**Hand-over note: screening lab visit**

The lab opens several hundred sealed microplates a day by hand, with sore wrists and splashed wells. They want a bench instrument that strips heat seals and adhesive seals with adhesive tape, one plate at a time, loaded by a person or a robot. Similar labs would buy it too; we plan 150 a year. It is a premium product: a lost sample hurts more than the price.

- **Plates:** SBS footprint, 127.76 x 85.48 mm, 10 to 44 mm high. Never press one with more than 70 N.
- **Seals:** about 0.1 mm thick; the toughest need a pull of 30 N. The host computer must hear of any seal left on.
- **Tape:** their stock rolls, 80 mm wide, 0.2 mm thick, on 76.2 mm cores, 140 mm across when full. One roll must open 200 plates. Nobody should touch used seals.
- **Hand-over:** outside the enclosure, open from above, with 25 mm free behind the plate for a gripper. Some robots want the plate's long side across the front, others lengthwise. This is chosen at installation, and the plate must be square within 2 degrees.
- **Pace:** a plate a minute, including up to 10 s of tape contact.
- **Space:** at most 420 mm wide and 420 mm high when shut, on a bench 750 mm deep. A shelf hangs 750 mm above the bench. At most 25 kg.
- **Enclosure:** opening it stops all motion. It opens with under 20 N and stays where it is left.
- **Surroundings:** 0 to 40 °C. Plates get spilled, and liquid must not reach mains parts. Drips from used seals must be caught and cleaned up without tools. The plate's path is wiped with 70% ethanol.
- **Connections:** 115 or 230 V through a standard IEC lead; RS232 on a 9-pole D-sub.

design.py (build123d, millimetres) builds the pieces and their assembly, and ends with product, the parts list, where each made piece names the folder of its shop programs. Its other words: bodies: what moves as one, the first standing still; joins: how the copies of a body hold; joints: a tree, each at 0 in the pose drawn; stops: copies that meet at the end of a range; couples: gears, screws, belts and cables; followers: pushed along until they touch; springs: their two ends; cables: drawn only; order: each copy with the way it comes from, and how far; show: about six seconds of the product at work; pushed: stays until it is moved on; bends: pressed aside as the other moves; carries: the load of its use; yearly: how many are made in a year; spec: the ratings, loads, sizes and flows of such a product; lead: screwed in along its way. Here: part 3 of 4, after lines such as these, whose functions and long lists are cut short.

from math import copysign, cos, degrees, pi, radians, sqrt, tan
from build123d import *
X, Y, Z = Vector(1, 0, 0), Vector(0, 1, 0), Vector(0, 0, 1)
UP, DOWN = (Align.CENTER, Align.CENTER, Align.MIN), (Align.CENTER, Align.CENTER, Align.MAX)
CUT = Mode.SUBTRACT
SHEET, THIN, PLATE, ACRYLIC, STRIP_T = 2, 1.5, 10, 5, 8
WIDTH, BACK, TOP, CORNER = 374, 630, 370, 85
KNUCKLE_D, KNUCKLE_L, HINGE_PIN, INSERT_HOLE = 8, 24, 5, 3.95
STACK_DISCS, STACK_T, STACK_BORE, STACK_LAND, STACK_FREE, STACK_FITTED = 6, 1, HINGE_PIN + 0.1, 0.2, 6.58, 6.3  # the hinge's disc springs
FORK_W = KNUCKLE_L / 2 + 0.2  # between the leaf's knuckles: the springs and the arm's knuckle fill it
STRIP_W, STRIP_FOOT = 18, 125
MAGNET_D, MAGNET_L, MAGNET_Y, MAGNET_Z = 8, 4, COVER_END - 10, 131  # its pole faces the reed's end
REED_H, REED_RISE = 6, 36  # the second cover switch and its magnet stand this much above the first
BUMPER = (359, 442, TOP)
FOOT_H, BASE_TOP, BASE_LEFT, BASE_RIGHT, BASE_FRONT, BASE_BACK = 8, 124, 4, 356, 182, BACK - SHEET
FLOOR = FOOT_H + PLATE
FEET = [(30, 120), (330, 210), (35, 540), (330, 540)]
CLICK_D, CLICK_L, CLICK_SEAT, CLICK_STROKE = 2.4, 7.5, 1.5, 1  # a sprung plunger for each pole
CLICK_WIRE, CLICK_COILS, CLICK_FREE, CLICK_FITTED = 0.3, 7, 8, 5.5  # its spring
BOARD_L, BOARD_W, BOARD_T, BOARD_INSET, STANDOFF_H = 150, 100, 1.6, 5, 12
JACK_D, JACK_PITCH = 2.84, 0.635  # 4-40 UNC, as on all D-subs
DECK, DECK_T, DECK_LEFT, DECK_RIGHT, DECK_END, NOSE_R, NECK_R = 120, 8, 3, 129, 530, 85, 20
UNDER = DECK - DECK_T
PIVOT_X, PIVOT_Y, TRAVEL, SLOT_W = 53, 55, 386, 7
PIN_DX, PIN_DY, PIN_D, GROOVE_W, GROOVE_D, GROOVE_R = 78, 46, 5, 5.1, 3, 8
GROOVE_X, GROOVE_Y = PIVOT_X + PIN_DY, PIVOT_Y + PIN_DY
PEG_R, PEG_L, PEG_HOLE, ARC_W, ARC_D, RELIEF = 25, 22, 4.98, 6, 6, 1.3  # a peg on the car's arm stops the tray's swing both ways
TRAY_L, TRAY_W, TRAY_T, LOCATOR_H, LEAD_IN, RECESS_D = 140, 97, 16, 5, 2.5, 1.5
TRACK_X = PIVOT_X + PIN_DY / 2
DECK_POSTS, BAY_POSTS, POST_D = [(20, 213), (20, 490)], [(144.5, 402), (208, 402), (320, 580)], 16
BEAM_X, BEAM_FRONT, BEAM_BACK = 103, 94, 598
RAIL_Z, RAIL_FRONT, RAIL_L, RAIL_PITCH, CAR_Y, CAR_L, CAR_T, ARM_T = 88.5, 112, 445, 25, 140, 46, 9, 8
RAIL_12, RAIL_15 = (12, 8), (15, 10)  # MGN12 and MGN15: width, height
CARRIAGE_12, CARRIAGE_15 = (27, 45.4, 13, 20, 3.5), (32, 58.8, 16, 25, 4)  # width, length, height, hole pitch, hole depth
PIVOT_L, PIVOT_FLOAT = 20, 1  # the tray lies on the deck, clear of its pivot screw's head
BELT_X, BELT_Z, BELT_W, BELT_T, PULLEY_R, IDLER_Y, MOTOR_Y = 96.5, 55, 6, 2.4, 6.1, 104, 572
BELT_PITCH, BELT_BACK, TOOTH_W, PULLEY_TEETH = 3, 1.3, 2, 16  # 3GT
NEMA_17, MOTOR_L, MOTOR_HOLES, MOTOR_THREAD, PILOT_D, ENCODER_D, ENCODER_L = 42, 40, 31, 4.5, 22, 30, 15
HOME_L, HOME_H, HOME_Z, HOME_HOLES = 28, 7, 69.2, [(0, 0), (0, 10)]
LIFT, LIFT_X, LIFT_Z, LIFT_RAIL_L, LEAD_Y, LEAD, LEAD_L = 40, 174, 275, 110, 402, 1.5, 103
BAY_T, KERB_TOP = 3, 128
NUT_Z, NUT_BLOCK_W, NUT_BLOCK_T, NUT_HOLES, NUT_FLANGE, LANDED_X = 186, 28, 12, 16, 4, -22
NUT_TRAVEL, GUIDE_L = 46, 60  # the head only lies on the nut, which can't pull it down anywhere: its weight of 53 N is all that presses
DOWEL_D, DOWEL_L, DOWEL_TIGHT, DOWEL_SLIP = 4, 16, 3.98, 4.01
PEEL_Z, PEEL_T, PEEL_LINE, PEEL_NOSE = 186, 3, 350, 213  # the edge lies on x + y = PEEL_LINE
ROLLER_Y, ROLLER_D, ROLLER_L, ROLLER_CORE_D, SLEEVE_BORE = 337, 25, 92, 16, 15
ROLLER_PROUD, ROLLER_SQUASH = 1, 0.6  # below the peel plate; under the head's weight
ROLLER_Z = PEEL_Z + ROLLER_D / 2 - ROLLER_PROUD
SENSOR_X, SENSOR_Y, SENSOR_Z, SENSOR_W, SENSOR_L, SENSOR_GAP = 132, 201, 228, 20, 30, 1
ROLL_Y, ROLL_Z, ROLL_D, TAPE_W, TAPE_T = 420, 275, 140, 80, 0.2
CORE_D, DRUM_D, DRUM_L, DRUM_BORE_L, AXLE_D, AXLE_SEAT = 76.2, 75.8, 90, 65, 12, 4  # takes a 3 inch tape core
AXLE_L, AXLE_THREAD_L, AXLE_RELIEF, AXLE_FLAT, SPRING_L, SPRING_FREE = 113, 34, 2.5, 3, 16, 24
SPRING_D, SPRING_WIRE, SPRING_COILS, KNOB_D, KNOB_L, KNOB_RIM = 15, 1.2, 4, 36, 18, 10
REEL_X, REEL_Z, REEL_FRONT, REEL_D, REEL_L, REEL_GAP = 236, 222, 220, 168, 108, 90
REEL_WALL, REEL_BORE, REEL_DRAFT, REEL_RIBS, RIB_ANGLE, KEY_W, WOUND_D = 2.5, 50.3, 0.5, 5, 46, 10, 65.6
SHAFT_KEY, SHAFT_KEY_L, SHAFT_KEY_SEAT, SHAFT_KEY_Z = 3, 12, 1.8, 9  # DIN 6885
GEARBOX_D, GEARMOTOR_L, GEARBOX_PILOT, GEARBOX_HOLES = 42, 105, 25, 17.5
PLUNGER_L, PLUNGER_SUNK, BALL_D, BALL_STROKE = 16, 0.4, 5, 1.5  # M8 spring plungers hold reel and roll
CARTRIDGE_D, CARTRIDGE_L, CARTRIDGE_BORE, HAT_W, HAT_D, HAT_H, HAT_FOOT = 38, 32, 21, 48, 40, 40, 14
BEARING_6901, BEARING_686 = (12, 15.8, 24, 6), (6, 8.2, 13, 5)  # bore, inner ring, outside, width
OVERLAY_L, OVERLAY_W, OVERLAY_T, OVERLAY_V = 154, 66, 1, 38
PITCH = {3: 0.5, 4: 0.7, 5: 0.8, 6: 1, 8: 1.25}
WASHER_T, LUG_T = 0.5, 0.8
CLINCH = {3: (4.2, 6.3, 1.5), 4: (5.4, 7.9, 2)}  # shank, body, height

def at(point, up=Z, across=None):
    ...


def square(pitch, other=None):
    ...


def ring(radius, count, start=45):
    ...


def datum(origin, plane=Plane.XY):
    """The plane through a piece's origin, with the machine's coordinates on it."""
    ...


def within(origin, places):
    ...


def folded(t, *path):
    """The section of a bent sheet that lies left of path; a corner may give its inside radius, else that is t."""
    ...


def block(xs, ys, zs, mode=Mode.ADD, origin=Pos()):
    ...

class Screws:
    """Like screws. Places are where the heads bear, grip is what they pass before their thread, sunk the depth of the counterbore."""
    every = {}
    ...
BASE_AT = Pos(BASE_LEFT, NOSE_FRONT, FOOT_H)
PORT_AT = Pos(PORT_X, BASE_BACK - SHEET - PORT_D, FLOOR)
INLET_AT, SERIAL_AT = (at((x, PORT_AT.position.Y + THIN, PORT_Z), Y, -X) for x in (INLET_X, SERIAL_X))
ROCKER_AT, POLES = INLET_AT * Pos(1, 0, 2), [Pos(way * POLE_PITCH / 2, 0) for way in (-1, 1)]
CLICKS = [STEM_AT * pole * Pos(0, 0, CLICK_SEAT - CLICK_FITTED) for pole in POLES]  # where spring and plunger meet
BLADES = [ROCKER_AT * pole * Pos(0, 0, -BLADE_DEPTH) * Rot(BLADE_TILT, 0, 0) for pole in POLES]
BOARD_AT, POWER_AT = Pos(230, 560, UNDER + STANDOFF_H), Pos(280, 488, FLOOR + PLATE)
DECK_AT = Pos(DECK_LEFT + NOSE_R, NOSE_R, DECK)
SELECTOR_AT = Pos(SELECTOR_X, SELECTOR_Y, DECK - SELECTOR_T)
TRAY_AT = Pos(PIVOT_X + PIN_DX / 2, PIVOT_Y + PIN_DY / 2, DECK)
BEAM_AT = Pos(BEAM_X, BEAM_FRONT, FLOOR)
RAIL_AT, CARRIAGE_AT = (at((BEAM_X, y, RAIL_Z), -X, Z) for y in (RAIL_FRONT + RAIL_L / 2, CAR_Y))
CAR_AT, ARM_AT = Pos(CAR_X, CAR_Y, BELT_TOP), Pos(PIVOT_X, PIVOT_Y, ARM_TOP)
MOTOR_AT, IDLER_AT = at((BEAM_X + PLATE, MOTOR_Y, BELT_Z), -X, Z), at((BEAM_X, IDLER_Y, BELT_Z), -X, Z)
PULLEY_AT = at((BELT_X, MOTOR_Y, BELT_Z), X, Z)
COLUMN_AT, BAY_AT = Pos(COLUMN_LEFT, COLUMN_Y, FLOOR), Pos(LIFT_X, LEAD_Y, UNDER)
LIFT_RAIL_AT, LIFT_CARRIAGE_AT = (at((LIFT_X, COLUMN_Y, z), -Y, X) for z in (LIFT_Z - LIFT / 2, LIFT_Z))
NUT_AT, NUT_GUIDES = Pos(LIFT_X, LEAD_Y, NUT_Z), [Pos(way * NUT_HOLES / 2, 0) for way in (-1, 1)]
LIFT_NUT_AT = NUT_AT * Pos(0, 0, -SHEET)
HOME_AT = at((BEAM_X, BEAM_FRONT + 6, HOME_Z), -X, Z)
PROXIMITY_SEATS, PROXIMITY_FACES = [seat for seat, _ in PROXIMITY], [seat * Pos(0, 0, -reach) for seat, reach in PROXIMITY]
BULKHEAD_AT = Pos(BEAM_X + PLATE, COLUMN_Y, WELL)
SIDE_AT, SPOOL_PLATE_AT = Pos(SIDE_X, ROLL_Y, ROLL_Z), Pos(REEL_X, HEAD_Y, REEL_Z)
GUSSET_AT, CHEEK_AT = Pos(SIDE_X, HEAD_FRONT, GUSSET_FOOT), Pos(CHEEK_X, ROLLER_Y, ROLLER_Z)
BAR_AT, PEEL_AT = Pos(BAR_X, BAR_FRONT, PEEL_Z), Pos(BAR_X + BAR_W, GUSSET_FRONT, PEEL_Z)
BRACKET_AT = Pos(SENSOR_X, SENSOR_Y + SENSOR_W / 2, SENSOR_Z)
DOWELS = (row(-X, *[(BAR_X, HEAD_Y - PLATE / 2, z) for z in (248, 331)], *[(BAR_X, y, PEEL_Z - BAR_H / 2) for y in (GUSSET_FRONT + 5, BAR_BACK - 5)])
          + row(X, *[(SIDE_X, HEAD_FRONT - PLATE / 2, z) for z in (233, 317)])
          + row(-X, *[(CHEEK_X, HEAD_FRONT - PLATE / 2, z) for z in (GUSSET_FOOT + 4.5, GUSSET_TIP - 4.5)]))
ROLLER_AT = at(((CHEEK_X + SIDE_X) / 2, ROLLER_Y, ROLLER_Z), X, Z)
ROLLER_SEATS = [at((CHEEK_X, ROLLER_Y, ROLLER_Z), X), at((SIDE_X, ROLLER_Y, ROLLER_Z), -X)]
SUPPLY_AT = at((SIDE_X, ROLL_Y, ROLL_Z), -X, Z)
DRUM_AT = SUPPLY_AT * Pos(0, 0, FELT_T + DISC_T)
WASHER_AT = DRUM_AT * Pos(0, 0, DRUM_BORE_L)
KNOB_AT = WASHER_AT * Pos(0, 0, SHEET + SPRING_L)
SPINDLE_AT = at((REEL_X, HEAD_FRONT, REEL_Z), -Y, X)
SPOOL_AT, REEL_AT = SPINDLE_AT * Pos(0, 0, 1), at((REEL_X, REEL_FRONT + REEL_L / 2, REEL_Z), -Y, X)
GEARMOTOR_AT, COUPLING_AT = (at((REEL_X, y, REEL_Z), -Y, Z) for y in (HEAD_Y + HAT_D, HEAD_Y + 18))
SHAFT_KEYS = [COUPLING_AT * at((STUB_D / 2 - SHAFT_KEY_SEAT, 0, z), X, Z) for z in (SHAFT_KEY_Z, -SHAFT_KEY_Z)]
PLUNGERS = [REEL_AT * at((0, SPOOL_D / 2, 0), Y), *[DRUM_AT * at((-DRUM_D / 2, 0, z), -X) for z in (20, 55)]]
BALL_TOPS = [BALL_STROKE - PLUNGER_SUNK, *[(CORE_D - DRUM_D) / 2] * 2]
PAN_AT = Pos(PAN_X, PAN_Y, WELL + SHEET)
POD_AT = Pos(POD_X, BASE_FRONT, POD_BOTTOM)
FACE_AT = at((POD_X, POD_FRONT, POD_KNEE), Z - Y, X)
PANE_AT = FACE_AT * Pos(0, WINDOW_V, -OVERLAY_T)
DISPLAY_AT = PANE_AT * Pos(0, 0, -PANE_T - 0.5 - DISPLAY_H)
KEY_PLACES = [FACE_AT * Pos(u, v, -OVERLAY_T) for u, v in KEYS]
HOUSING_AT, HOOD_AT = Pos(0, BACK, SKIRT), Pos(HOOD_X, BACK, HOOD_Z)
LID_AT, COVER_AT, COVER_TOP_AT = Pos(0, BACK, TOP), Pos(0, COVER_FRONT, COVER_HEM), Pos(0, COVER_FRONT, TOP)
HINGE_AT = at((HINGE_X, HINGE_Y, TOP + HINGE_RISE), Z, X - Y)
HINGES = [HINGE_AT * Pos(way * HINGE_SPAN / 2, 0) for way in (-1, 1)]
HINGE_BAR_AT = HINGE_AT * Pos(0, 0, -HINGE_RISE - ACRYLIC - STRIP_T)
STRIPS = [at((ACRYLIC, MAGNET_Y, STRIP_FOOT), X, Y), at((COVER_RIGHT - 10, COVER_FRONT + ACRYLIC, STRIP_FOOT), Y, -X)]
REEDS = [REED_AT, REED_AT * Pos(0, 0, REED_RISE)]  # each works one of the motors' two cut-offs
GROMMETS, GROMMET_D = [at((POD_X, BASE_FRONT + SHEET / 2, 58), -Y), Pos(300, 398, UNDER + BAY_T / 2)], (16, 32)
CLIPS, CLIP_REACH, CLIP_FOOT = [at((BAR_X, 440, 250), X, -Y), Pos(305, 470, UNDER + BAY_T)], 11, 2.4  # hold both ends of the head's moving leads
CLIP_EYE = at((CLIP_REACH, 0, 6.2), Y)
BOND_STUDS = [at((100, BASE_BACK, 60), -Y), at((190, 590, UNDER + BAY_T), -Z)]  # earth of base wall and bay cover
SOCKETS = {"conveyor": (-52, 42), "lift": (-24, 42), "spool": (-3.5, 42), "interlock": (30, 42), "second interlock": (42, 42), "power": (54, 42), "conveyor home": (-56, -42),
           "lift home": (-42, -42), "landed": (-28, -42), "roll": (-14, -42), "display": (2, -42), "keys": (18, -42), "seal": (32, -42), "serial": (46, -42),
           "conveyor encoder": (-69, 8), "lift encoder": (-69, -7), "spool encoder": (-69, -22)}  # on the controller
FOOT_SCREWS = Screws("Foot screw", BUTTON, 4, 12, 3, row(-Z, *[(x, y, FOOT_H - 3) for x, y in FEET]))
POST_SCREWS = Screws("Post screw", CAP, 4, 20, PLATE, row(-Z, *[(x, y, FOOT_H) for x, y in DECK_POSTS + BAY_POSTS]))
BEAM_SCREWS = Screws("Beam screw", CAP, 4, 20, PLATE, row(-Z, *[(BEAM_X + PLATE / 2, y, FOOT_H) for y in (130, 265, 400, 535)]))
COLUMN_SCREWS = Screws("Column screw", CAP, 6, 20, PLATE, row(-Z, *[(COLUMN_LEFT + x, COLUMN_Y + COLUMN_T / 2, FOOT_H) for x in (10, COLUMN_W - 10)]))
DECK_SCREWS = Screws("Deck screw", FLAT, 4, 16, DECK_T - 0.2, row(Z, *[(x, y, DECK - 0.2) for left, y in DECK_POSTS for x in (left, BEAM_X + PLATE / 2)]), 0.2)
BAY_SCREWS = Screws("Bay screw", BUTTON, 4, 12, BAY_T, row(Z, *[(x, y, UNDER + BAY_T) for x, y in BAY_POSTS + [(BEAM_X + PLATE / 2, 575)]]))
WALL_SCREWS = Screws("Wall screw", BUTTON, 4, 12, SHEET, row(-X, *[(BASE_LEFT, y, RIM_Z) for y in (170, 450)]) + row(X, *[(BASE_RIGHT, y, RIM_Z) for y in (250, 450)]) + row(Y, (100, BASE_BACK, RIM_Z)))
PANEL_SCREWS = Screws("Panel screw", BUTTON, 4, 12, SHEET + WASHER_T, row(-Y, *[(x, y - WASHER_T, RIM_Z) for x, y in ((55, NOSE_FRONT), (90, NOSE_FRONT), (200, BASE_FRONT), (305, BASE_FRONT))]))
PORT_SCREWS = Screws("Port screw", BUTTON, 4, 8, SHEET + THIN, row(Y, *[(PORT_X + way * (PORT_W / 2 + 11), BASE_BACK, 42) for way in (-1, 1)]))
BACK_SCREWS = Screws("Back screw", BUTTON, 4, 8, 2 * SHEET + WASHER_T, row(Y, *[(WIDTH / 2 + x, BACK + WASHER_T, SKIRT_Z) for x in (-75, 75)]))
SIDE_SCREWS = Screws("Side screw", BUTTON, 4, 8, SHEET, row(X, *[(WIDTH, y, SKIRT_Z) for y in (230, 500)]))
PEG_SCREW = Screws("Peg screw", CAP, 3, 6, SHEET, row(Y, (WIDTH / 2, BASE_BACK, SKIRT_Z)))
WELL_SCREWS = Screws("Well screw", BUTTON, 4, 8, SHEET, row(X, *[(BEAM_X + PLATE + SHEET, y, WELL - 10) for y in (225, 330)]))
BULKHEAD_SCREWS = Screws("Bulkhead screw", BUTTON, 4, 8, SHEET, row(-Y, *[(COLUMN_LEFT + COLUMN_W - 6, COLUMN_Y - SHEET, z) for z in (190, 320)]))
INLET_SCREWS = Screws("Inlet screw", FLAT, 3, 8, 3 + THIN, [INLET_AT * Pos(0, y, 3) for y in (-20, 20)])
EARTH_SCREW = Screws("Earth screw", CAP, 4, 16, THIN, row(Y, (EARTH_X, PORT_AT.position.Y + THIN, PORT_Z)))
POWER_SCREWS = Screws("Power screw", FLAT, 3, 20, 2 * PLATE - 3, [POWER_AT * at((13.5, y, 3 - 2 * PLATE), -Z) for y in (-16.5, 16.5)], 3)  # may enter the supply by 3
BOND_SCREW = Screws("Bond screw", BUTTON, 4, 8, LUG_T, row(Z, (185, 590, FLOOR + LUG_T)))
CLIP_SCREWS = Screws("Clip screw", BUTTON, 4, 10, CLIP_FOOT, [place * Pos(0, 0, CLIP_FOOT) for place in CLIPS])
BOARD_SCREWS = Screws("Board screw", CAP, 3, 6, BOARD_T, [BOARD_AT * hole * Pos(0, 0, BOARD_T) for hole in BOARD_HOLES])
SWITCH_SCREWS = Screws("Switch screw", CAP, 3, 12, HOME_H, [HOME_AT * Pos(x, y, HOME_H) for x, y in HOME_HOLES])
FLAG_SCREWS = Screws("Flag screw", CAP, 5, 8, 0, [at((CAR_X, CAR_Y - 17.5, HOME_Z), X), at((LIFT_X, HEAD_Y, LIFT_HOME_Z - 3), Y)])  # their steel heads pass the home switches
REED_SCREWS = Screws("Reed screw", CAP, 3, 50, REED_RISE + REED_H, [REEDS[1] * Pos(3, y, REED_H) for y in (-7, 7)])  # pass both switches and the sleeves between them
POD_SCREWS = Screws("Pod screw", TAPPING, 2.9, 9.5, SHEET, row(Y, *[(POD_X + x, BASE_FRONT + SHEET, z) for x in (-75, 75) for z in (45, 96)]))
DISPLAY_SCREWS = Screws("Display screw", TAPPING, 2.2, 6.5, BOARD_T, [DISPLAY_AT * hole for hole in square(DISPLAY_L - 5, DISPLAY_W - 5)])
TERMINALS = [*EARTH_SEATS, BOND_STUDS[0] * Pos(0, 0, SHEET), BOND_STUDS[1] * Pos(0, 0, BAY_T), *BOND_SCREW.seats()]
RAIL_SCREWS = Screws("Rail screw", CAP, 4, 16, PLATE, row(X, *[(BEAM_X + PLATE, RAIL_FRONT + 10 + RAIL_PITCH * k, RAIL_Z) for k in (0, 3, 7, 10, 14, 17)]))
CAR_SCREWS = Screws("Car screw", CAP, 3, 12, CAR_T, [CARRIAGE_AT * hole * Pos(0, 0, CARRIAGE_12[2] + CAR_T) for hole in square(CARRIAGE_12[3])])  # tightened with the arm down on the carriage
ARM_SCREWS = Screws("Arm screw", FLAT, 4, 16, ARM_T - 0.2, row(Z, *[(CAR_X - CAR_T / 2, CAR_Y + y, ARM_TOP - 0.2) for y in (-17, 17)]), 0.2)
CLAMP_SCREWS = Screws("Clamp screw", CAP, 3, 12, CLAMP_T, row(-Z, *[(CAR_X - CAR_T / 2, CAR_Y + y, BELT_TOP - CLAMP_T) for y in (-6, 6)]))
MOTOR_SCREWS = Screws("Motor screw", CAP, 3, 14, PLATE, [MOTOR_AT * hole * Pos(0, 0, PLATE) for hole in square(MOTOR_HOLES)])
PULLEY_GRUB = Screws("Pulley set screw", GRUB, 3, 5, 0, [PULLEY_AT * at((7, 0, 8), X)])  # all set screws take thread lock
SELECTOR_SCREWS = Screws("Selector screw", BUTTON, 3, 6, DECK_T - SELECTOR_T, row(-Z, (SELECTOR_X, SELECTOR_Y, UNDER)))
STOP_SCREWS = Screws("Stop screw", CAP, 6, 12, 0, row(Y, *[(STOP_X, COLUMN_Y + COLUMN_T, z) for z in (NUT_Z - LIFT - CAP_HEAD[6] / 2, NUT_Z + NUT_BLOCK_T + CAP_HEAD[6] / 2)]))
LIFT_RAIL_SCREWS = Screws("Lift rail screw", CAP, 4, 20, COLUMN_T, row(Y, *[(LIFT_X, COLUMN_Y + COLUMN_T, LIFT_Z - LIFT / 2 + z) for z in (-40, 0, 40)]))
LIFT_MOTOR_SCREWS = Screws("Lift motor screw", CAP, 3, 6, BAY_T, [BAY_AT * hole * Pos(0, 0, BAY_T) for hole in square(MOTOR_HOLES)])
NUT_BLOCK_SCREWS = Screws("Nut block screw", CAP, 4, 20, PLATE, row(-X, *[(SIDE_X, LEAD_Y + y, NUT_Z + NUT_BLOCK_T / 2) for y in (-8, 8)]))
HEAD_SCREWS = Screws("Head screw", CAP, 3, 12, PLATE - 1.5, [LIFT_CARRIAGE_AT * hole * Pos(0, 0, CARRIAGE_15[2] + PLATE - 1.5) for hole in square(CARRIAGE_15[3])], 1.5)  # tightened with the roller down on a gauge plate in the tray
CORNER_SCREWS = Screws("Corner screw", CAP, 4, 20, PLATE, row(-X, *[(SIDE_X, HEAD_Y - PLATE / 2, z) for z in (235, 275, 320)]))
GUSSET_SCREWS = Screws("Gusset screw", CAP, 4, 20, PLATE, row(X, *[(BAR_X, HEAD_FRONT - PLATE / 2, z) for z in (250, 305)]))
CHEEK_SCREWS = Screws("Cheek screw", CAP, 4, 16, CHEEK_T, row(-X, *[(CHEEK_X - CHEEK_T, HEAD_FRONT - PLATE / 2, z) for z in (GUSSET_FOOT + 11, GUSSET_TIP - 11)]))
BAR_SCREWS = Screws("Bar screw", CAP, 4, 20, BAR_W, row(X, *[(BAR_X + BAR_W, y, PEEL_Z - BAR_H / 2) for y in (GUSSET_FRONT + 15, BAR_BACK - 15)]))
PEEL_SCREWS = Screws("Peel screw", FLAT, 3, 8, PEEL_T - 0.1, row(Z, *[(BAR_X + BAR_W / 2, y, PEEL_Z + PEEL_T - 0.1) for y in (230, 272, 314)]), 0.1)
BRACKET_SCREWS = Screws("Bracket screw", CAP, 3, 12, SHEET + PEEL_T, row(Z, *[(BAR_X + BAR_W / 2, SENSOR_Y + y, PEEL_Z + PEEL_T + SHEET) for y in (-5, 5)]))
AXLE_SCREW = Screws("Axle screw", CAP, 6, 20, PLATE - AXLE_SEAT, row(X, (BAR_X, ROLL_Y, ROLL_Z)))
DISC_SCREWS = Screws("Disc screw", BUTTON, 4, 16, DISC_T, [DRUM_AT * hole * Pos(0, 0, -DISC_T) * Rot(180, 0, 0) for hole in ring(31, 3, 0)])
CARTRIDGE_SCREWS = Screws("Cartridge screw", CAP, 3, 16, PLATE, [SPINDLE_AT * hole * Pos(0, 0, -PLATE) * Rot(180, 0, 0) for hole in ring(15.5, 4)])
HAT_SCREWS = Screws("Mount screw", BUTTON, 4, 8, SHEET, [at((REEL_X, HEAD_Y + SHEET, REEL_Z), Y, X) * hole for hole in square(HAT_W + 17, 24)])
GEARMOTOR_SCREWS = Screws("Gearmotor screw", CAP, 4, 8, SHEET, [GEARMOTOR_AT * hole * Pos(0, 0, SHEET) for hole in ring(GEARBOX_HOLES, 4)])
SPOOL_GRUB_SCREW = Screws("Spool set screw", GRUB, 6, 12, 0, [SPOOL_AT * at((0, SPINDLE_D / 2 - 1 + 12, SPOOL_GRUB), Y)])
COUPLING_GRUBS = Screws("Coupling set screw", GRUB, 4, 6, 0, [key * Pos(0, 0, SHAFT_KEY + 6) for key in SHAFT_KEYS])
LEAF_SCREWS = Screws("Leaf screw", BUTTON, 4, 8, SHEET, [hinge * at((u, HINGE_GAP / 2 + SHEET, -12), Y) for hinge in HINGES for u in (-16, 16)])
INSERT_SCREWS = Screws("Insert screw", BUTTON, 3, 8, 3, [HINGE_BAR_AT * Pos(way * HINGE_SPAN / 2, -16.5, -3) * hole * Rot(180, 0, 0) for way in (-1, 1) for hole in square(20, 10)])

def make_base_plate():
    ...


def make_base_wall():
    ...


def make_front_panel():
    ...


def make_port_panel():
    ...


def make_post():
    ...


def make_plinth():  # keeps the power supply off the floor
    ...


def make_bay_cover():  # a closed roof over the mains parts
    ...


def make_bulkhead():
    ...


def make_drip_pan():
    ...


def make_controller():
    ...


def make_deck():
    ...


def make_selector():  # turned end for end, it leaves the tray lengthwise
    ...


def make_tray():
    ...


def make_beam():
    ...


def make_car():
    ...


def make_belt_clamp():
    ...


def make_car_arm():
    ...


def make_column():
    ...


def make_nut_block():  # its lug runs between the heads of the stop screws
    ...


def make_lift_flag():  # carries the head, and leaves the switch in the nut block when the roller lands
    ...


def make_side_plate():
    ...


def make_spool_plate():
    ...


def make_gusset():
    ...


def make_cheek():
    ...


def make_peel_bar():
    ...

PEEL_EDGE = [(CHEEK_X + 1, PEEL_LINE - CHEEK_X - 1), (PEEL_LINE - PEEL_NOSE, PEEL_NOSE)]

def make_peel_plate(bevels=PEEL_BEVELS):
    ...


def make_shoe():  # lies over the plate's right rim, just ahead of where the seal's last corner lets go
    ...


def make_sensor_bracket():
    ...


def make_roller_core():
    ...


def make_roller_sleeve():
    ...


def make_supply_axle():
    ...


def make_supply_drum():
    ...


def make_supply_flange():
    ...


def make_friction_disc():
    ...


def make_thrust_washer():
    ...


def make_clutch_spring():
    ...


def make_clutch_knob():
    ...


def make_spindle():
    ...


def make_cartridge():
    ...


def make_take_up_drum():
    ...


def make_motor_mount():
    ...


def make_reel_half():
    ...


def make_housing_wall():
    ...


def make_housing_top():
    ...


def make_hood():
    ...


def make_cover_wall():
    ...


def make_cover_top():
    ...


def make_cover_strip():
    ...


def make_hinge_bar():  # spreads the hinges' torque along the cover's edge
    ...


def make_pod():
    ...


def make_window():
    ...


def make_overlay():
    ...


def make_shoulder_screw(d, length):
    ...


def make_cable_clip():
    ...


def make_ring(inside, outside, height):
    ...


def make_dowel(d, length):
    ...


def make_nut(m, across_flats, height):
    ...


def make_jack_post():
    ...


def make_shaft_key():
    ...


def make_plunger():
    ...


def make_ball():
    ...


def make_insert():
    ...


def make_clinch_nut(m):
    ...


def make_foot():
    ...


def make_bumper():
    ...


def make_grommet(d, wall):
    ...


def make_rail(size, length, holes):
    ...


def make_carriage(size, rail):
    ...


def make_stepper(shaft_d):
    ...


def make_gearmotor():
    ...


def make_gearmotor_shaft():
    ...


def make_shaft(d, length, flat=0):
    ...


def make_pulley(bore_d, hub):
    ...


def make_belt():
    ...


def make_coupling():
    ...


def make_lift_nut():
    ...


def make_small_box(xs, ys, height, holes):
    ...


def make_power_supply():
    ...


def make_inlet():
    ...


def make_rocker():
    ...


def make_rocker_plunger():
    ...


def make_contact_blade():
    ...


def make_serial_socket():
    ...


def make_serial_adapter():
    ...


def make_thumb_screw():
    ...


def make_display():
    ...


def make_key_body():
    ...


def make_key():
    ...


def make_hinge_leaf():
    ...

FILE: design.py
def make_hinge_arm():
    half, under = KNUCKLE_L / 4, (HINGE_BAR_AT.position - HINGE_AT.position).Z
    with BuildPart() as p:
        block((-half, half - STACK_FITTED), (-2, 2), (under, 0))
        block((-half, half), (-6, 2), (under - 3, under))
        block((-16, 16), (-26, -6), (under - 3, under))
        with Locations(at((-FORK_W / 2, 0, 0), X)):
            Cylinder(KNUCKLE_D / 2, FORK_W - STACK_FITTED, align=UP)  # both its faces rub, hardened and greased
            Cylinder(HINGE_PIN / 2 + 0.02, FORK_W, align=UP, mode=CUT)
        INSERT_SCREWS.clear(HINGES[0])
    return p.part


def make_hinge_disc_springs():  # stacked cone against cone
    inner, outer, height = STACK_BORE / 2, KNUCKLE_D / 2, STACK_FITTED / STACK_DISCS
    half = [(inner + STACK_LAND, 0), (outer, height - STACK_T), (outer, height), (outer - STACK_LAND, height), (inner, STACK_T)]
    with BuildPart() as p:
        with BuildSketch(Plane.XZ), GridLocations(0, 2 * height, 1, STACK_DISCS // 2):
            Polygon(*half, *[(r, -z) for r, z in reversed(half[1:])], align=None)
        revolve(axis=Axis.Z)
    return p.part


def make_tape():
    """The run of tape: down from the roll, under the roller, round the peeling edge and across to the reel."""
    left, rear, low, top = TRACK_X - TAPE_W / 2, ROLLER_Y + ROLLER_D / 2 + TAPE_T, ROLLER_Z - ROLLER_D / 2 - TAPE_T, PEEL_Z + PEEL_T
    edge = at((*PEEL_EDGE[0], PEEL_Z), X - Y, X + Y)
    with BuildPart() as p:
        with BuildSketch(datum(PEEL_AT, Plane.YZ).offset(left - PEEL_AT.position.X)):
            add(folded(TAPE_T, (PEEL_NOSE, low), (rear, low, ROLLER_D / 2), (rear, ROLL_Z)))
        extrude(amount=TAPE_W)
        block((left, REEL_X), (PEEL_LINE - left - TAPE_W, PEEL_LINE - left), (top, top + TAPE_T), origin=PEEL_AT)
        with BuildSketch(*within(PEEL_AT, [edge])):
            Polygon((-TAPE_T, -5), (-TAPE_T, 5), (-100, 5), (-100, -5), align=None)
        extrude(amount=200, both=True, mode=CUT)
        with BuildSketch(*within(PEEL_AT, [edge * Pos(0, 0, (left - PEEL_EDGE[0][0]) * sqrt(2))])):
            Polygon((-TAPE_T, low - PEEL_Z), (0, low - PEEL_Z), (0, PEEL_T + TAPE_T), (-TAPE_T, PEEL_T + TAPE_T), align=None)
        extrude(amount=TAPE_W * sqrt(2))
    return p.part


if __name__ == "__main__":
    post, strip, hinge_leaf, hinge_arm = make_post(), make_cover_strip(), make_hinge_leaf(), make_hinge_arm()
    clinch_3, clinch_4, foot, key, key_body = make_clinch_nut(3), make_clinch_nut(4), make_foot(), make_key(), make_key_body()
    reel_half, sensor, sensor_nut, flip = make_reel_half(), make_ring(0, 8, SENSOR_L), make_nut(8, 13, 4), Rot(180, 0, 0)
    spindle_bearings = [SPINDLE_AT * Pos(0, 0, z) for z in (0, CARTRIDGE_L - BEARING_6901[3])]
    assembly = Compound(children=[
        BASE_AT * make_base_plate(),  # Base plate-1
        BASE_AT * make_base_wall(),  # Base wall-1
        BASE_AT * make_front_panel(),  # Front panel-1
        PORT_AT * make_port_panel(),  # Port panel-1
        *[Pos(x, y, FLOOR) * post for x, y in DECK_POSTS + BAY_POSTS],  # Post
        POWER_AT * make_plinth(),  # Plinth-1
        BAY_AT * make_bay_cover(),  # Bay cover-1
        BULKHEAD_AT * make_bulkhead(),  # Bulkhead-1
        PAN_AT * make_drip_pan(),  # Drip pan-1
        BOARD_AT * make_controller(),  # Controller-1
        DECK_AT * make_deck(),  # Deck-1
        SELECTOR_AT * make_selector(),  # Selector-1
        TRAY_AT * make_tray(),  # Tray-1
        BEAM_AT * make_beam(),  # Beam-1
        CAR_AT * make_car(),  # Car-1
        CAR_AT * make_belt_clamp(),  # Belt clamp-1
        ARM_AT * make_car_arm(),  # Car arm-1
        COLUMN_AT * make_column(),  # Column-1
        NUT_AT * make_nut_block(),  # Nut block-1
        LIFT_NUT_AT * make_lift_flag(),  # Lift flag-1
        SIDE_AT * make_side_plate(),  # Side plate-1
        SPOOL_PLATE_AT * make_spool_plate(),  # Spool plate-1
        GUSSET_AT * make_gusset(),  # Gusset-1
        CHEEK_AT * make_cheek(),  # Cheek-1
        BAR_AT * make_peel_bar(),  # Peel bar-1
        PEEL_AT * make_peel_plate(),  # Peel plate-1
        BAR_AT * make_shoe(),  # Shoe-1
        BRACKET_AT * make_sensor_bracket(),  # Sensor bracket-1
        ROLLER_AT * make_roller_core(),  # Roller core-1
        ROLLER_AT * make_roller_sleeve(),  # Roller sleeve-1
        SUPPLY_AT * Pos(0, 0, -AXLE_SEAT) * make_supply_axle(),  # Supply axle-1
        DRUM_AT * make_supply_drum(),  # Supply drum-1
        DRUM_AT * make_supply_flange(),  # Supply flange-1
        SUPPLY_AT * make_friction_disc(),  # Friction disc-1
        WASHER_AT * make_thrust_washer(),  # Thrust washer-1
        WASHER_AT * Pos(0, 0, SHEET) * make_clutch_spring(),  # Clutch spring-1
        KNOB_AT * make_clutch_knob(),  # Clutch knob-1
        SPINDLE_AT * make_spindle(),  # Spindle-1
        SPINDLE_AT * make_cartridge(),  # Bearing cartridge-1
        SPOOL_AT * make_take_up_drum(),  # Take-up drum-1
        SPOOL_PLATE_AT * make_motor_mount(),  # Motor mount-1
        *[REEL_AT * Rot(0, turn, 0) * reel_half for turn in (0, 180)],  # Reel half
        HOUSING_AT * make_housing_wall(),  # Housing wall-1
        LID_AT * make_housing_top(),  # Housing top-1
        HOOD_AT * make_hood(),  # Hood-1
        COVER_AT * make_cover_wall(),  # Cover wall-1
        COVER_TOP_AT * make_cover_top(),  # Cover top-1
        *[place * strip for place in STRIPS],  # Cover strip
        HINGE_BAR_AT * make_hinge_bar(),  # Hinge bar-1
        POD_AT * make_pod(),  # Pod-1
        FACE_AT * Pos(0, OVERLAY_V) * make_overlay(),  # Overlay-1
        PANE_AT * make_window(),  # Window-1
        *[Pos(x, y, 0) * foot for x, y in FEET],  # Foot
        Pos(BUMPER) * flip * make_bumper(),  # Bumper-1
        GROMMETS[0] * make_grommet(GROMMET_D[0], SHEET),  # Pod grommet-1
        GROMMETS[1] * make_grommet(GROMMET_D[1], BAY_T),  # Bay grommet-1
        *[seat * flip * clinch_4 for seat in BACK_SCREWS.seats() + PORT_SCREWS.seats() + CLIP_SCREWS.seats(BAY_T)[1:]],  # Clinch nut M4
        *[seat * flip * clinch_3 for seat in PEG_SCREW.seats() + INLET_SCREWS.seats()],  # Clinch nut M3
        *[seat * make_ring(4, 7.1, WIDTH - BASE_RIGHT) for seat in SIDE_SCREWS.seats(WIDTH - BASE_RIGHT)],  # Standoff
        *[seat * make_ring(3, CLINCH[3][0], STANDOFF_H) for seat in BOARD_SCREWS.seats(STANDOFF_H)],  # Board standoff
        *[place * flip * make_ring(4.3, 8, WASHER_T) for place in PANEL_SCREWS.places + BACK_SCREWS.places],  # Bonding washer
        *[seat * make_insert() for seat in INSERT_SCREWS.seats()],  # Insert
        POWER_AT * make_power_supply(),  # Power supply-1
        INLET_AT * make_inlet(),  # Mains inlet-1
        ROCKER_AT * make_rocker(),  # Mains rocker-1
        *[place * make_ring(CLICK_D - 2 * CLICK_WIRE, CLICK_D, CLICK_FITTED) for place in CLICKS],  # Rocker spring
        *[place * make_rocker_plunger() for place in CLICKS],  # Rocker plunger
        *[place * make_contact_blade() for place in BLADES],  # Contact blade
        *[place * make_dowel(4, 10) for place in BOND_STUDS],  # Earth stud
        *[place * make_ring(4.3, 8, LUG_T) for place in TERMINALS],  # Earth terminal
        *[TERMINALS[k] * Pos(0, 0, LUG_T) * make_nut(4, 7, 3.2) for k in (0, 4, 5, 6)],  # Earth nut
        *[place * make_cable_clip() for place in CLIPS],  # Cable clip
        SERIAL_AT * make_serial_socket(),  # Serial socket-1
        *[SERIAL_AT * Pos(0, y) * make_jack_post() for y in (-12.5, 12.5)],  # Jack post
        SERIAL_AT * make_serial_adapter(),  # Serial adapter-1
        *[SERIAL_AT * Pos(0, y, 13) * make_thumb_screw() for y in (-12.5, 12.5)],  # Thumb screw
        DISPLAY_AT * make_display(),  # Display-1
        *[place * key_body for place in KEY_PLACES],  # Key switch
        *[place * key for place in KEY_PLACES],  # Key
        HOME_AT * make_small_box((-4, 4), (-4, HOME_L - 4), HOME_H, HOME_HOLES),  # Home switch-1
        *[place * sensor for place in PROXIMITY_FACES],  # Proximity switch
        *[place * make_small_box((-7, 7), (-11.5, 11.5), REED_H, [(3, -7), (3, 7)]) for place in REEDS],  # Interlock switch
        *[seat * make_ring(3.2, 6, REED_RISE - REED_H) for seat in REED_SCREWS.seats(-REED_H)],  # Reed sleeve
        *[STRIPS[0] * Pos(0, MAGNET_Z - STRIP_FOOT + rise, STRIP_T - MAGNET_L) * make_ring(0, MAGNET_D, MAGNET_L) for rise in (0, REED_RISE)],  # Magnet
        Pos(TRACK_X, SENSOR_Y, SENSOR_Z - 22) * sensor,  # Seal sensor-1
        *[place * sensor_nut for place in (Pos(TRACK_X, SENSOR_Y, SENSOR_Z), Pos(TRACK_X, SENSOR_Y, SENSOR_Z - SHEET - 4), *PROXIMITY_SEATS)],  # Sensor nut
        RAIL_AT * make_rail(RAIL_12, RAIL_L, [place.position.Y for place in within(RAIL_AT, RAIL_SCREWS.places)]),  # Conveyor rail-1
        CARRIAGE_AT * make_carriage(CARRIAGE_12, RAIL_12),  # Conveyor carriage-1
        MOTOR_AT * make_stepper(5),  # Conveyor motor-1
        MOTOR_AT * make_shaft(5, 24, 18),  # Conveyor motor shaft-1
        PULLEY_AT * make_pulley(5.02, True),  # Drive pulley-1
        IDLER_AT * Pos(0, 0, BEAM_X - BELT_X) * make_pulley(6.04, False),  # Idler pulley-1
        IDLER_AT * make_ring(6.4, 12, 1.6),  # Idler washer-1
        IDLER_AT * make_shoulder_screw(6, 12),  # Idler screw-1
        Pos(BELT_X, (IDLER_Y + MOTOR_Y) / 2, BELT_Z) * make_belt(),  # Belt-1
        ARM_AT * make_shoulder_screw(6, PIVOT_L),  # Pivot screw-1

        Pos(PIVOT_X + PIN_DX, GROOVE_Y, DECK - GROOVE_D + 0.5) * make_dowel(PIN_D, 16),  # Cam pin-1
        ARM_AT * Pos(0, PEG_R, -ARM_T) * make_dowel(PIN_D, PEG_L),  # Peg-1
        LIFT_RAIL_AT * make_rail(RAIL_15, LIFT_RAIL_L, (-40, 0, 40)),  # Lift rail-1
        LIFT_CARRIAGE_AT * make_carriage(CARRIAGE_15, RAIL_15),  # Lift carriage-1
        *[place * Pos(0, 0, -DOWEL_L / 2) * make_dowel(DOWEL_D, DOWEL_L) for place in DOWELS],  # Dowel
        BAY_AT * Rot(0, 0, 90) * make_stepper(8),  # Lift motor-1
        BAY_AT * make_shaft(8, LEAD_L),  # Lead screw-1
        BAY_AT * Pos(0, 0, 2) * make_ring(8.3, 12, NUT_Z - SHEET - NUT_FLANGE - NUT_TRAVEL - UNDER - 2),  # Stop collar-1
        LIFT_NUT_AT * make_lift_nut(),  # Lift nut-1
        *[NUT_AT * place * make_shoulder_screw(4, GUIDE_L) for place in NUT_GUIDES],  # Guide screw
        GEARMOTOR_AT * make_gearmotor(),  # Spool motor-1
        GEARMOTOR_AT * make_gearmotor_shaft(),  # Spool motor shaft-1
        *[place * make_shaft_key() for place in SHAFT_KEYS],  # Shaft key
        COUPLING_AT * make_coupling(),  # Coupling-1
        *[place * make_ring(BEARING_6901[0], BEARING_6901[1], BEARING_6901[3]) for place in spindle_bearings],  # Spindle bearing inner
        *[place * make_ring(BEARING_6901[1] + 0.1, *BEARING_6901[2:]) for place in spindle_bearings],  # Spindle bearing outer
        SPINDLE_AT * Pos(0, 0, CARTRIDGE_L) * make_ring(12.1, 15.5, 1),  # Shim-1
        *[place * Pos(0, 0, -PLUNGER_SUNK) * make_plunger() for place in PLUNGERS],  # Spring plunger
        *[place * Pos(0, 0, top - BALL_D / 2) * make_ball() for place, top in zip(PLUNGERS, BALL_TOPS)],  # Spring plunger ball
        *[seat * flip * make_ring(BEARING_686[0], BEARING_686[1], BEARING_686[3]) for seat in ROLLER_SEATS],  # Roller bearing inner
        *[seat * flip * make_ring(BEARING_686[1] + 0.1, *BEARING_686[2:]) for seat in ROLLER_SEATS],  # Roller bearing outer
        DRUM_AT * make_ring(CORE_D, ROLL_D, TAPE_W),  # Tape roll-1
        PEEL_AT * make_tape(),  # Tape-1
        REEL_AT * Pos(0, 0, -TAPE_W / 2) * make_ring(56, WOUND_D, TAPE_W),  # Wound tape-1
        *[hinge * hinge_leaf for hinge in HINGES],  # Hinge leaf
        *[hinge * hinge_arm for hinge in HINGES],  # Hinge arm
        *[hinge * at(((FORK_W - STACK_FITTED) / 2, 0, 0), X) * make_hinge_disc_springs() for hinge in HINGES],  # Hinge disc springs
        *FOOT_SCREWS.copies(),  # Foot screw
        *POST_SCREWS.copies(),  # Post screw
        *BEAM_SCREWS.copies(),  # Beam screw
        *COLUMN_SCREWS.copies(),  # Column screw
        *DECK_SCREWS.copies(),  # Deck screw
        *BAY_SCREWS.copies(),  # Bay screw
        *WALL_SCREWS.copies(),  # Wall screw
        *PANEL_SCREWS.copies(),  # Panel screw
        *PORT_SCREWS.copies(),  # Port screw
        *BACK_SCREWS.copies(),  # Back screw
        *SIDE_SCREWS.copies(),  # Side screw
        *PEG_SCREW.copies(),  # Peg screw
        *WELL_SCREWS.copies(),  # Well screw
        *BULKHEAD_SCREWS.copies(),  # Bulkhead screw
        *INLET_SCREWS.copies(),  # Inlet screw
        *EARTH_SCREW.copies(),  # Earth screw
        *POWER_SCREWS.copies(),  # Power screw
        *BOARD_SCREWS.copies(),  # Board screw
        *SWITCH_SCREWS.copies(),  # Switch screw
        *FLAG_SCREWS.copies(),  # Flag screw
        *BOND_SCREW.copies(),  # Bond screw
        *CLIP_SCREWS.copies(),  # Clip screw
        *REED_SCREWS.copies(),  # Reed screw
        *POD_SCREWS.copies(),  # Pod screw
        *DISPLAY_SCREWS.copies(),  # Display screw
        *RAIL_SCREWS.copies(),  # Rail screw
        *CAR_SCREWS.copies(),  # Car screw
        *ARM_SCREWS.copies(),  # Arm screw
        *CLAMP_SCREWS.copies(),  # Clamp screw
        *MOTOR_SCREWS.copies(),  # Motor screw
        *PULLEY_GRUB.copies(),  # Pulley set screw
        *SELECTOR_SCREWS.copies(),  # Selector screw
        *STOP_SCREWS.copies(),  # Stop screw
        *LIFT_RAIL_SCREWS.copies(),  # Lift rail screw
        *LIFT_MOTOR_SCREWS.copies(),  # Lift motor screw
        *NUT_BLOCK_SCREWS.copies(),  # Nut block screw
        *HEAD_SCREWS.copies(),  # Head screw
        *CORNER_SCREWS.copies(),  # Corner screw
        *GUSSET_SCREWS.copies(),  # Gusset screw
        *CHEEK_SCREWS.copies(),  # Cheek screw
        *BAR_SCREWS.copies(),  # Bar screw
        *PEEL_SCREWS.copies(),  # Peel screw
        *BRACKET_SCREWS.copies(),  # Bracket screw
        *AXLE_SCREW.copies(),  # Axle screw
        *DISC_SCREWS.copies(),  # Disc screw
        *CARTRIDGE_SCREWS.copies(),  # Cartridge screw
        *HAT_SCREWS.copies(),  # Mount screw
        *GEARMOTOR_SCREWS.copies(),  # Gearmotor screw
        *SPOOL_GRUB_SCREW.copies(),  # Spool set screw
        *COUPLING_GRUBS.copies(),  # Coupling set screw
        *LEAF_SCREWS.copies(),  # Leaf screw
        *INSERT_SCREWS.copies(),  # Insert screw
    ])


def made(name, material, finish, **more):
    return {name: {"folder": name.lower().replace(" ", "_").replace("-", "_"), "material": material, "finish": finish, **more}}


def bought(names, what, finish=None, **more):
    return {name: {"bought": what, **({"finish": finish} if finish else {}), **more} for name in names.split(", ")}


def threads(m, places, depth, male=False, pitch=None):
    return [{"male": male, "d": m, "pitch": pitch or PITCH[m], "from": place.position, "to": (place * Pos(0, 0, -depth)).position} for place in places]


def copies(*things):
    """Names of copies: a set of screws, a name (its first copy) or (name, count)."""
    names = []
    for thing in things:
        name, count = (thing.name, len(thing.places)) if isinstance(thing, Screws) else thing if isinstance(thing, tuple) else (thing, 1)
        names += [name] if name[0] == "@" or name[-1].isdigit() and name[-2] == "-" else [f"{name}-{k + 1}" for k in range(count)]
    return names


def put(way, travel, *things, **more):
    return {"put": copies(*things), **({"from": way, "travel": travel} if way else {}), **more}


def drive(*sets):
    """The steps that put sets of screws in, one for each direction."""
    steps = {}
    for screws in sets:
        for name, place in zip(screws.names, screws.places):
            way = tuple(round(v, 4) + 0 for v in Plane(place).z_dir)
            steps.setdefault((screws.name, way), put(way, screws.length + screws.sunk + 6))["put"].append(name)
    return list(steps.values())


def group(name, *steps):
    return {"group": name, "steps": list(steps)}


def joint(name, kind, on, moves, place, axis, span=None, **more):
    return {"name": name, "type": kind, "on": on, "moves": moves, "at": place.position, "axis": axis, **({"range": span} if span else {}), **more}


def cable(d, colour, *through):
    """Points are (point, direction) on the frame, or (point, direction, body)."""
    return {"d": d, "finish": f"{colour} rubber", "through": [[(*body, "frame")[0], point, way] for point, way, *body in through]}


def plug(name, offset=0):
    x, y = SOCKETS[name]
    return [((BOARD_AT * Pos(x + offset, y, 28)).position, -Z), ((BOARD_AT * Pos(x + offset, y, BOARD_T)).position, -Z)]


def terminal(k):
    return (POWER_AT * Pos(-57, 40 - 10 * k, 16)).position


def to_board(k, name, offset=0):
    """Up beside the controller, and across it to a socket."""
    above, pins = plug(name, offset)
    return [((322 + k, 515, 150), Y + Z), (above[0] + Vector(14, 0, 10), -X), above, pins]


def from_base(k, name, offset=0):
    """Up through the bay cover's grommet."""
    spot = (GROMMETS[1] * ring(10, 12)[k]).position
    return [(spot - Z * 25, Z), (spot + Z * 8, Z), (spot + Vector(30, 45, 28), Y), *to_board(k, name, offset)]


def from_head(k, name):
    """Up through the clip on the head, in a slack loop over the spool motor to the clip on the bay cover."""
    top, foot = ((clip * CLIP_EYE * ring(2.8, 5)[k]).position for clip in CLIPS)
    return [(top - Z * 10, Z, "head"), (top + Z * 10, Z, "head"), (top + Vector(70, 10, 55), X, "head"), (foot + Vector(0, -35, 70), -Z),
            (foot - Y * 8, Y), (foot + Y * 8, Y), *to_board(k, name)]


def act(name, joint_name, span, grip, place, by, curve):
    return {"act": name, "joint": joint_name, "from": span[0], "to": span[1], "grip": grip, "at": place, "hold": "Base plate-1", "by": by, "curve": curve, "source": "worked"}


MILLED, BENT, ACETAL, STAINLESS = "aluminium 6061-T6", "aluminium 5052-H32", "acetal (POM)", "stainless steel 304"
BLACK, WHITE, BLUE, GLAZING = "#17191c anodised", "#d9d6d2 paint", "#27407f paint", "#0a55c0 clear"
FACE, ACROSS = Plane(FACE_AT).z_dir, (X + Y).normalized()
OPEN, BELT_RATIO, KEY_TRAVEL = 179.2, PULLEY_TEETH * BELT_PITCH / 360, 0.5
*LUGS, WALL_BOND, BAY_BOND, PLATE_BOND = ((place * Pos(0, 0, LUG_T / 2)).position for place in TERMINALS)
REEL_HUB = (REEL_AT * Rot(0, 0, RIB_ANGLE) * Pos(38, 0, REEL_L / 2 - 2)).position  # a rib, close to the hub
PLATE_DROP = PEEL_Z - ROLLER_PROUD + ROLLER_SQUASH - TAPE_T - (DECK + TRAY_T + 14.35)  # until a plain plate carries the head; the nut stays just under it
PEEL_START, PEEL_STROKE = TRAVEL - 7, 226  # the roller lands 4 behind the seal's front edge
STEPPER = "NEMA 17 stepper motor 24 V 1 A 6 W, 0.45 Nm, with encoder"
GEARMOTOR = "planetary DC gearmotor 60:1, 24 V 3 A 40 W, 65 rpm, 6.5 Nm, with encoder and suppressor"  # driven by its current, which sets the tape's pull
PLUNGER, INDUCTIVE = "spring plunger M8 x 16, ball 5, stroke 1.5, 10 to 20 N, with locking patch", "flush, 2 mm on all metals, 24 V, NPN open collector"
INLET = f"IEC C14 inlet 250 V 10 A with two-pole switch of 5 N, 4 A fuse and voltage selector; plunger springs of wire {CLICK_WIRE}, {CLICK_COILS} coils, 1.27 N/mm, free length {CLICK_FREE}"
HINGE = f"concealed torque hinge, 180 degrees, 1.3 Nm, with {STACK_DISCS} disc springs, free length {STACK_FREE}, preload 1180 N"

product = {
    "name": "Automated microplate seal remover",
    "yearly": 150,
    "pieces": {
        **made("Base plate", MILLED, "aluminium"), **made("Base wall", BENT, WHITE), **made("Front panel", BENT, WHITE),
        **made("Port panel", BENT, "aluminium"), **made("Post", MILLED, "aluminium"), **made("Plinth", MILLED, "aluminium"), **made("Bay cover", BENT, "black paint"),
        **made("Bulkhead", BENT, "black paint"), **made("Drip pan", "HIPS", "#2a6fd6 plastic"), **made("Controller", "FR4", "green plastic"),
        **made("Deck", MILLED, BLACK), **made("Selector", "stainless steel 303", "stainless steel"), **made("Tray", ACETAL, "white plastic"),
        **made("Beam", MILLED, BLACK), **made("Car", MILLED, BLACK), **made("Belt clamp", MILLED, BLACK), **made("Car arm", MILLED, BLACK),
        **made("Column", MILLED, BLACK), **made("Nut block", MILLED, BLACK), **made("Side plate", MILLED, BLACK), **made("Spool plate", MILLED, BLACK),
        **made("Gusset", MILLED, BLACK), **made("Cheek", MILLED, BLACK), **made("Peel bar", MILLED, BLACK),
        **made("Peel plate", STAINLESS, "stainless steel"), **made("Shoe", STAINLESS, "stainless steel"), **made("Sensor bracket", BENT, "black paint"),
        **made("Lift flag", "stainless steel 430", "stainless steel"),
        **made("Roller core", "stainless steel 303", "stainless steel"), **made("Roller sleeve", "silicone", "#9aa0a3 rubber"),  # 30 Shore A
        **made("Supply axle", "stainless steel 303", "stainless steel", threads=threads(8, [Pos(0, 0, AXLE_L)], AXLE_THREAD_L, True)),
        **made("Supply drum", ACETAL, "black plastic"), **made("Supply flange", BENT, BLACK), **made("Friction disc", "felt", "grey felt"),
        **made("Thrust washer", STAINLESS, "stainless steel"), **made("Clutch spring", STAINLESS, "stainless steel"),
        **made("Clutch knob", MILLED, BLACK, threads=threads(8, [Pos(0, 0, KNOB_L)], KNOB_L)),
        **made("Spindle", "stainless steel 303", "stainless steel"), **made("Bearing cartridge", MILLED, "aluminium"),
        **made("Take-up drum", MILLED, BLACK), **made("Motor mount", STAINLESS, "stainless steel"), **made("Reel half", "ABS", "#2a62d0 plastic"),
        **made("Housing wall", BENT, BLUE), **made("Housing top", BENT, BLUE), **made("Hood", BENT, BLUE),
        **made("Cover wall", "acrylic", GLAZING), **made("Cover top", "acrylic", GLAZING), **made("Cover strip", "acrylic", GLAZING),
        **made("Hinge bar", "acrylic", "clear"), **made("Pod", "PA12", "#f2ece6 paint"), **made("Overlay", "PC", "#f2ece6 plastic"),
        **made("Window", "acrylic", "#101828 clear"),
        **bought("Foot", "rubber foot 25 x 8 with steel washer", "black rubber", material="rubber"), **bought("Bumper", "FOOT 10x3"),
        **bought("Pod grommet", "rubber grommet 16 x 2", "black rubber", material="rubber"), **bought("Bay grommet", "rubber grommet 32 x 3", "black rubber", material="rubber"),
        **bought("Clinch nut M4", "CLINCH M4"), **bought("Clinch nut M3", "CLINCH M3"), **bought("Standoff", "STANDOFF M4x18"),
        **bought("Board standoff", f"STANDOFF M3x{STANDOFF_H}"), **bought("Insert", "INSERT M3x6"), **bought("Bonding washer", "serrated washer DIN 6798 A4.3", "steel"),
        **bought("Jack post", "D-sub jack post 4-40 UNC x 5", "steel", threads=threads(JACK_D, [Pos()], 5, True, JACK_PITCH) + threads(JACK_D, [Pos(0, 0, 5)], 4.5, False, JACK_PITCH)),
        **bought("Power supply", "enclosed power supply 115/230 V to 24 V 100 W, with range link and terminal cover", "aluminium", grams=340, threads=threads(3, within(POWER_AT, POWER_SCREWS.seats()), 4)),
        **bought("Mains inlet, Mains rocker", INLET, "black plastic"),  # at 115 V the selector closes the supply's range link
        **bought("Rocker spring", INLET, "steel", material="spring steel"), **bought("Rocker plunger", INLET, "white plastic", material=ACETAL), **bought("Contact blade", INLET, "brass"),
        **bought("Earth stud", "STUD M4x10"), **bought("Cable clip", "nylon P-clip 10", "white plastic", material="PA6"),
        **bought("Earth nut", "ISO4032 M4"), **bought("Earth terminal", "ring terminal M4, toothed", "brass"),
        **bought("Serial socket", "D-sub 9 panel socket", "steel", grams=8, threads=threads(JACK_D, [Pos(0, y, -THIN) for y in (-12.5, 12.5)], 4, False, JACK_PITCH)),
        **bought("Serial adapter", "D-sub 9 to RJ45 adapter", "light grey plastic", grams=15),
        **bought("Thumb screw", "D-sub thumb screw 4-40 UNC", "steel", threads=threads(JACK_D, [Pos(0, 0, -7)], 4.5, True, JACK_PITCH)),
        **bought("Display", "character display module 16 x 2, 80 x 36, I2C, 5 V 0.5 W", "#1d2738 plastic", grams=35),
        **bought("Key switch, Key", "sealed square key switch 14 mm, snap-in, 3 N, with return spring", "#24408e plastic", grams=2),
        **bought("Home switch", f"inductive proximity switch 8 x 28, sensing on top, {INDUCTIVE}", "black plastic", grams=6),
        **bought("Proximity switch", f"inductive proximity switch M8 x 30, {INDUCTIVE}", "steel", grams=10, threads=threads(8, [Pos(0, 0, SENSOR_L)], SENSOR_L, True, 1)),
        **bought("Reed sleeve", f"spacer sleeve 3.2 x 6 x {REED_RISE - REED_H}", "aluminium"),
        **bought("Interlock switch", "magnetic reed switch 24 V 0.5 A", "black plastic", grams=4), **bought("Magnet", f"MAGNET {MAGNET_D}x{MAGNET_L}"),
        **bought("Seal sensor", "reflective optical sensor M8 x 30, 24 V, analogue output 0 to 10 V", "steel", grams=10, threads=threads(8, [Pos(0, 0, SENSOR_L)], SENSOR_L, True, 1)),
        **bought("Sensor nut", "ISO4035 M8x1"),
        **bought("Conveyor rail", f"ball guide MGN12H, rail {RAIL_L} tapped from below", "steel", threads=threads(4, [Pos(0, p.position.Y, RAIL_12[1]) for p in within(RAIL_AT, RAIL_SCREWS.places)], RAIL_12[1])),
        **bought("Conveyor carriage", f"ball guide MGN12H, rail {RAIL_L} tapped from below", "steel", grams=54, threads=threads(3, [p * Pos(0, 0, CARRIAGE_12[2]) for p in square(CARRIAGE_12[3])], CARRIAGE_12[4])),
        **bought("Lift rail", f"ball guide MGN15H, rail {LIFT_RAIL_L} tapped from below", "steel", threads=threads(4, [Pos(0, y, RAIL_15[1]) for y in (-40, 0, 40)], RAIL_15[1])),
        **bought("Lift carriage", f"ball guide MGN15H, rail {LIFT_RAIL_L} tapped from below", "steel", grams=92, threads=threads(3, [p * Pos(0, 0, CARRIAGE_15[2]) for p in square(CARRIAGE_15[3])], CARRIAGE_15[4])),
        **bought("Conveyor motor", STEPPER, "black paint", grams=300, threads=threads(3, square(MOTOR_HOLES), MOTOR_THREAD)),
        **bought("Conveyor motor shaft", STEPPER, "steel"),
        **bought("Lift motor", f"{STEPPER} and lead screw Tr8 x 1.5", "black paint", grams=300, threads=threads(3, square(MOTOR_HOLES), MOTOR_THREAD)),
        **bought("Lead screw", f"{STEPPER} and lead screw Tr8 x 1.5", "steel", threads=threads(8, [Pos(0, 0, LEAD_L)], LEAD_L - 3, True, LEAD)),
        **bought("Lift nut", "flanged lead nut Tr8 x 1.5", "brass", threads=threads(8, [Pos(0, 0, 11)], 15, False, LEAD) + threads(3, NUT_GUIDES, NUT_FLANGE)),
        **bought("Stop collar", "spacer sleeve 8.3 x 12 x 20", "aluminium"),
        **bought("Guide screw", f"shoulder screw 4 x {GUIDE_L}, M3, with locking patch", "steel", threads=threads(3, [Pos()], 7, True)),
        **bought("Spool motor", GEARMOTOR, "black paint", grams=850, threads=threads(4, ring(GEARBOX_HOLES, 4), 10)),
        **bought("Spool motor shaft", GEARMOTOR, "steel"), **bought("Shaft key", "parallel key DIN 6885 A 3 x 3 x 12", "steel"),
        **bought("Drive pulley", "timing pulley 3GT, 16 teeth, bore 5", "aluminium", threads=threads(3, [at((8, 0, 8), X)], 5.5)),
        **bought("Idler pulley", "timing idler 3GT, 16 teeth, with ball bearings, bore 6", "aluminium"), **bought("Idler washer", "ISO7089 M6"),
        **bought("Belt", "timing belt 3GT x 6, 984 long", "black rubber", material="rubber", flexible=True),
        **bought("Idler screw", "shoulder screw ISO 7379 6 x 12, M5, with locking patch", "steel", threads=threads(5, [Pos()], 9.5, True)),
        **bought("Pivot screw", f"shoulder screw ISO 7379 6 x {PIVOT_L}, M5, with locking patch", "steel", threads=threads(5, [Pos()], 9.5, True)),
        **bought("Cam pin", "grooved pin ISO 8745 5 x 16, its grooves in the tray", "steel"), **bought("Dowel", f"ISO2338 {DOWEL_D}x{DOWEL_L}"), **bought("Peg", f"ISO2338 {PIN_D}x{PEG_L}"),
        **bought("Coupling", "jaw coupling 25 x 30, bores 10 with keyways, 9 Nm", "aluminium", threads=threads(4, [at((12.5, 0, z), X) for z in (-SHAFT_KEY_Z, SHAFT_KEY_Z)], 6)),
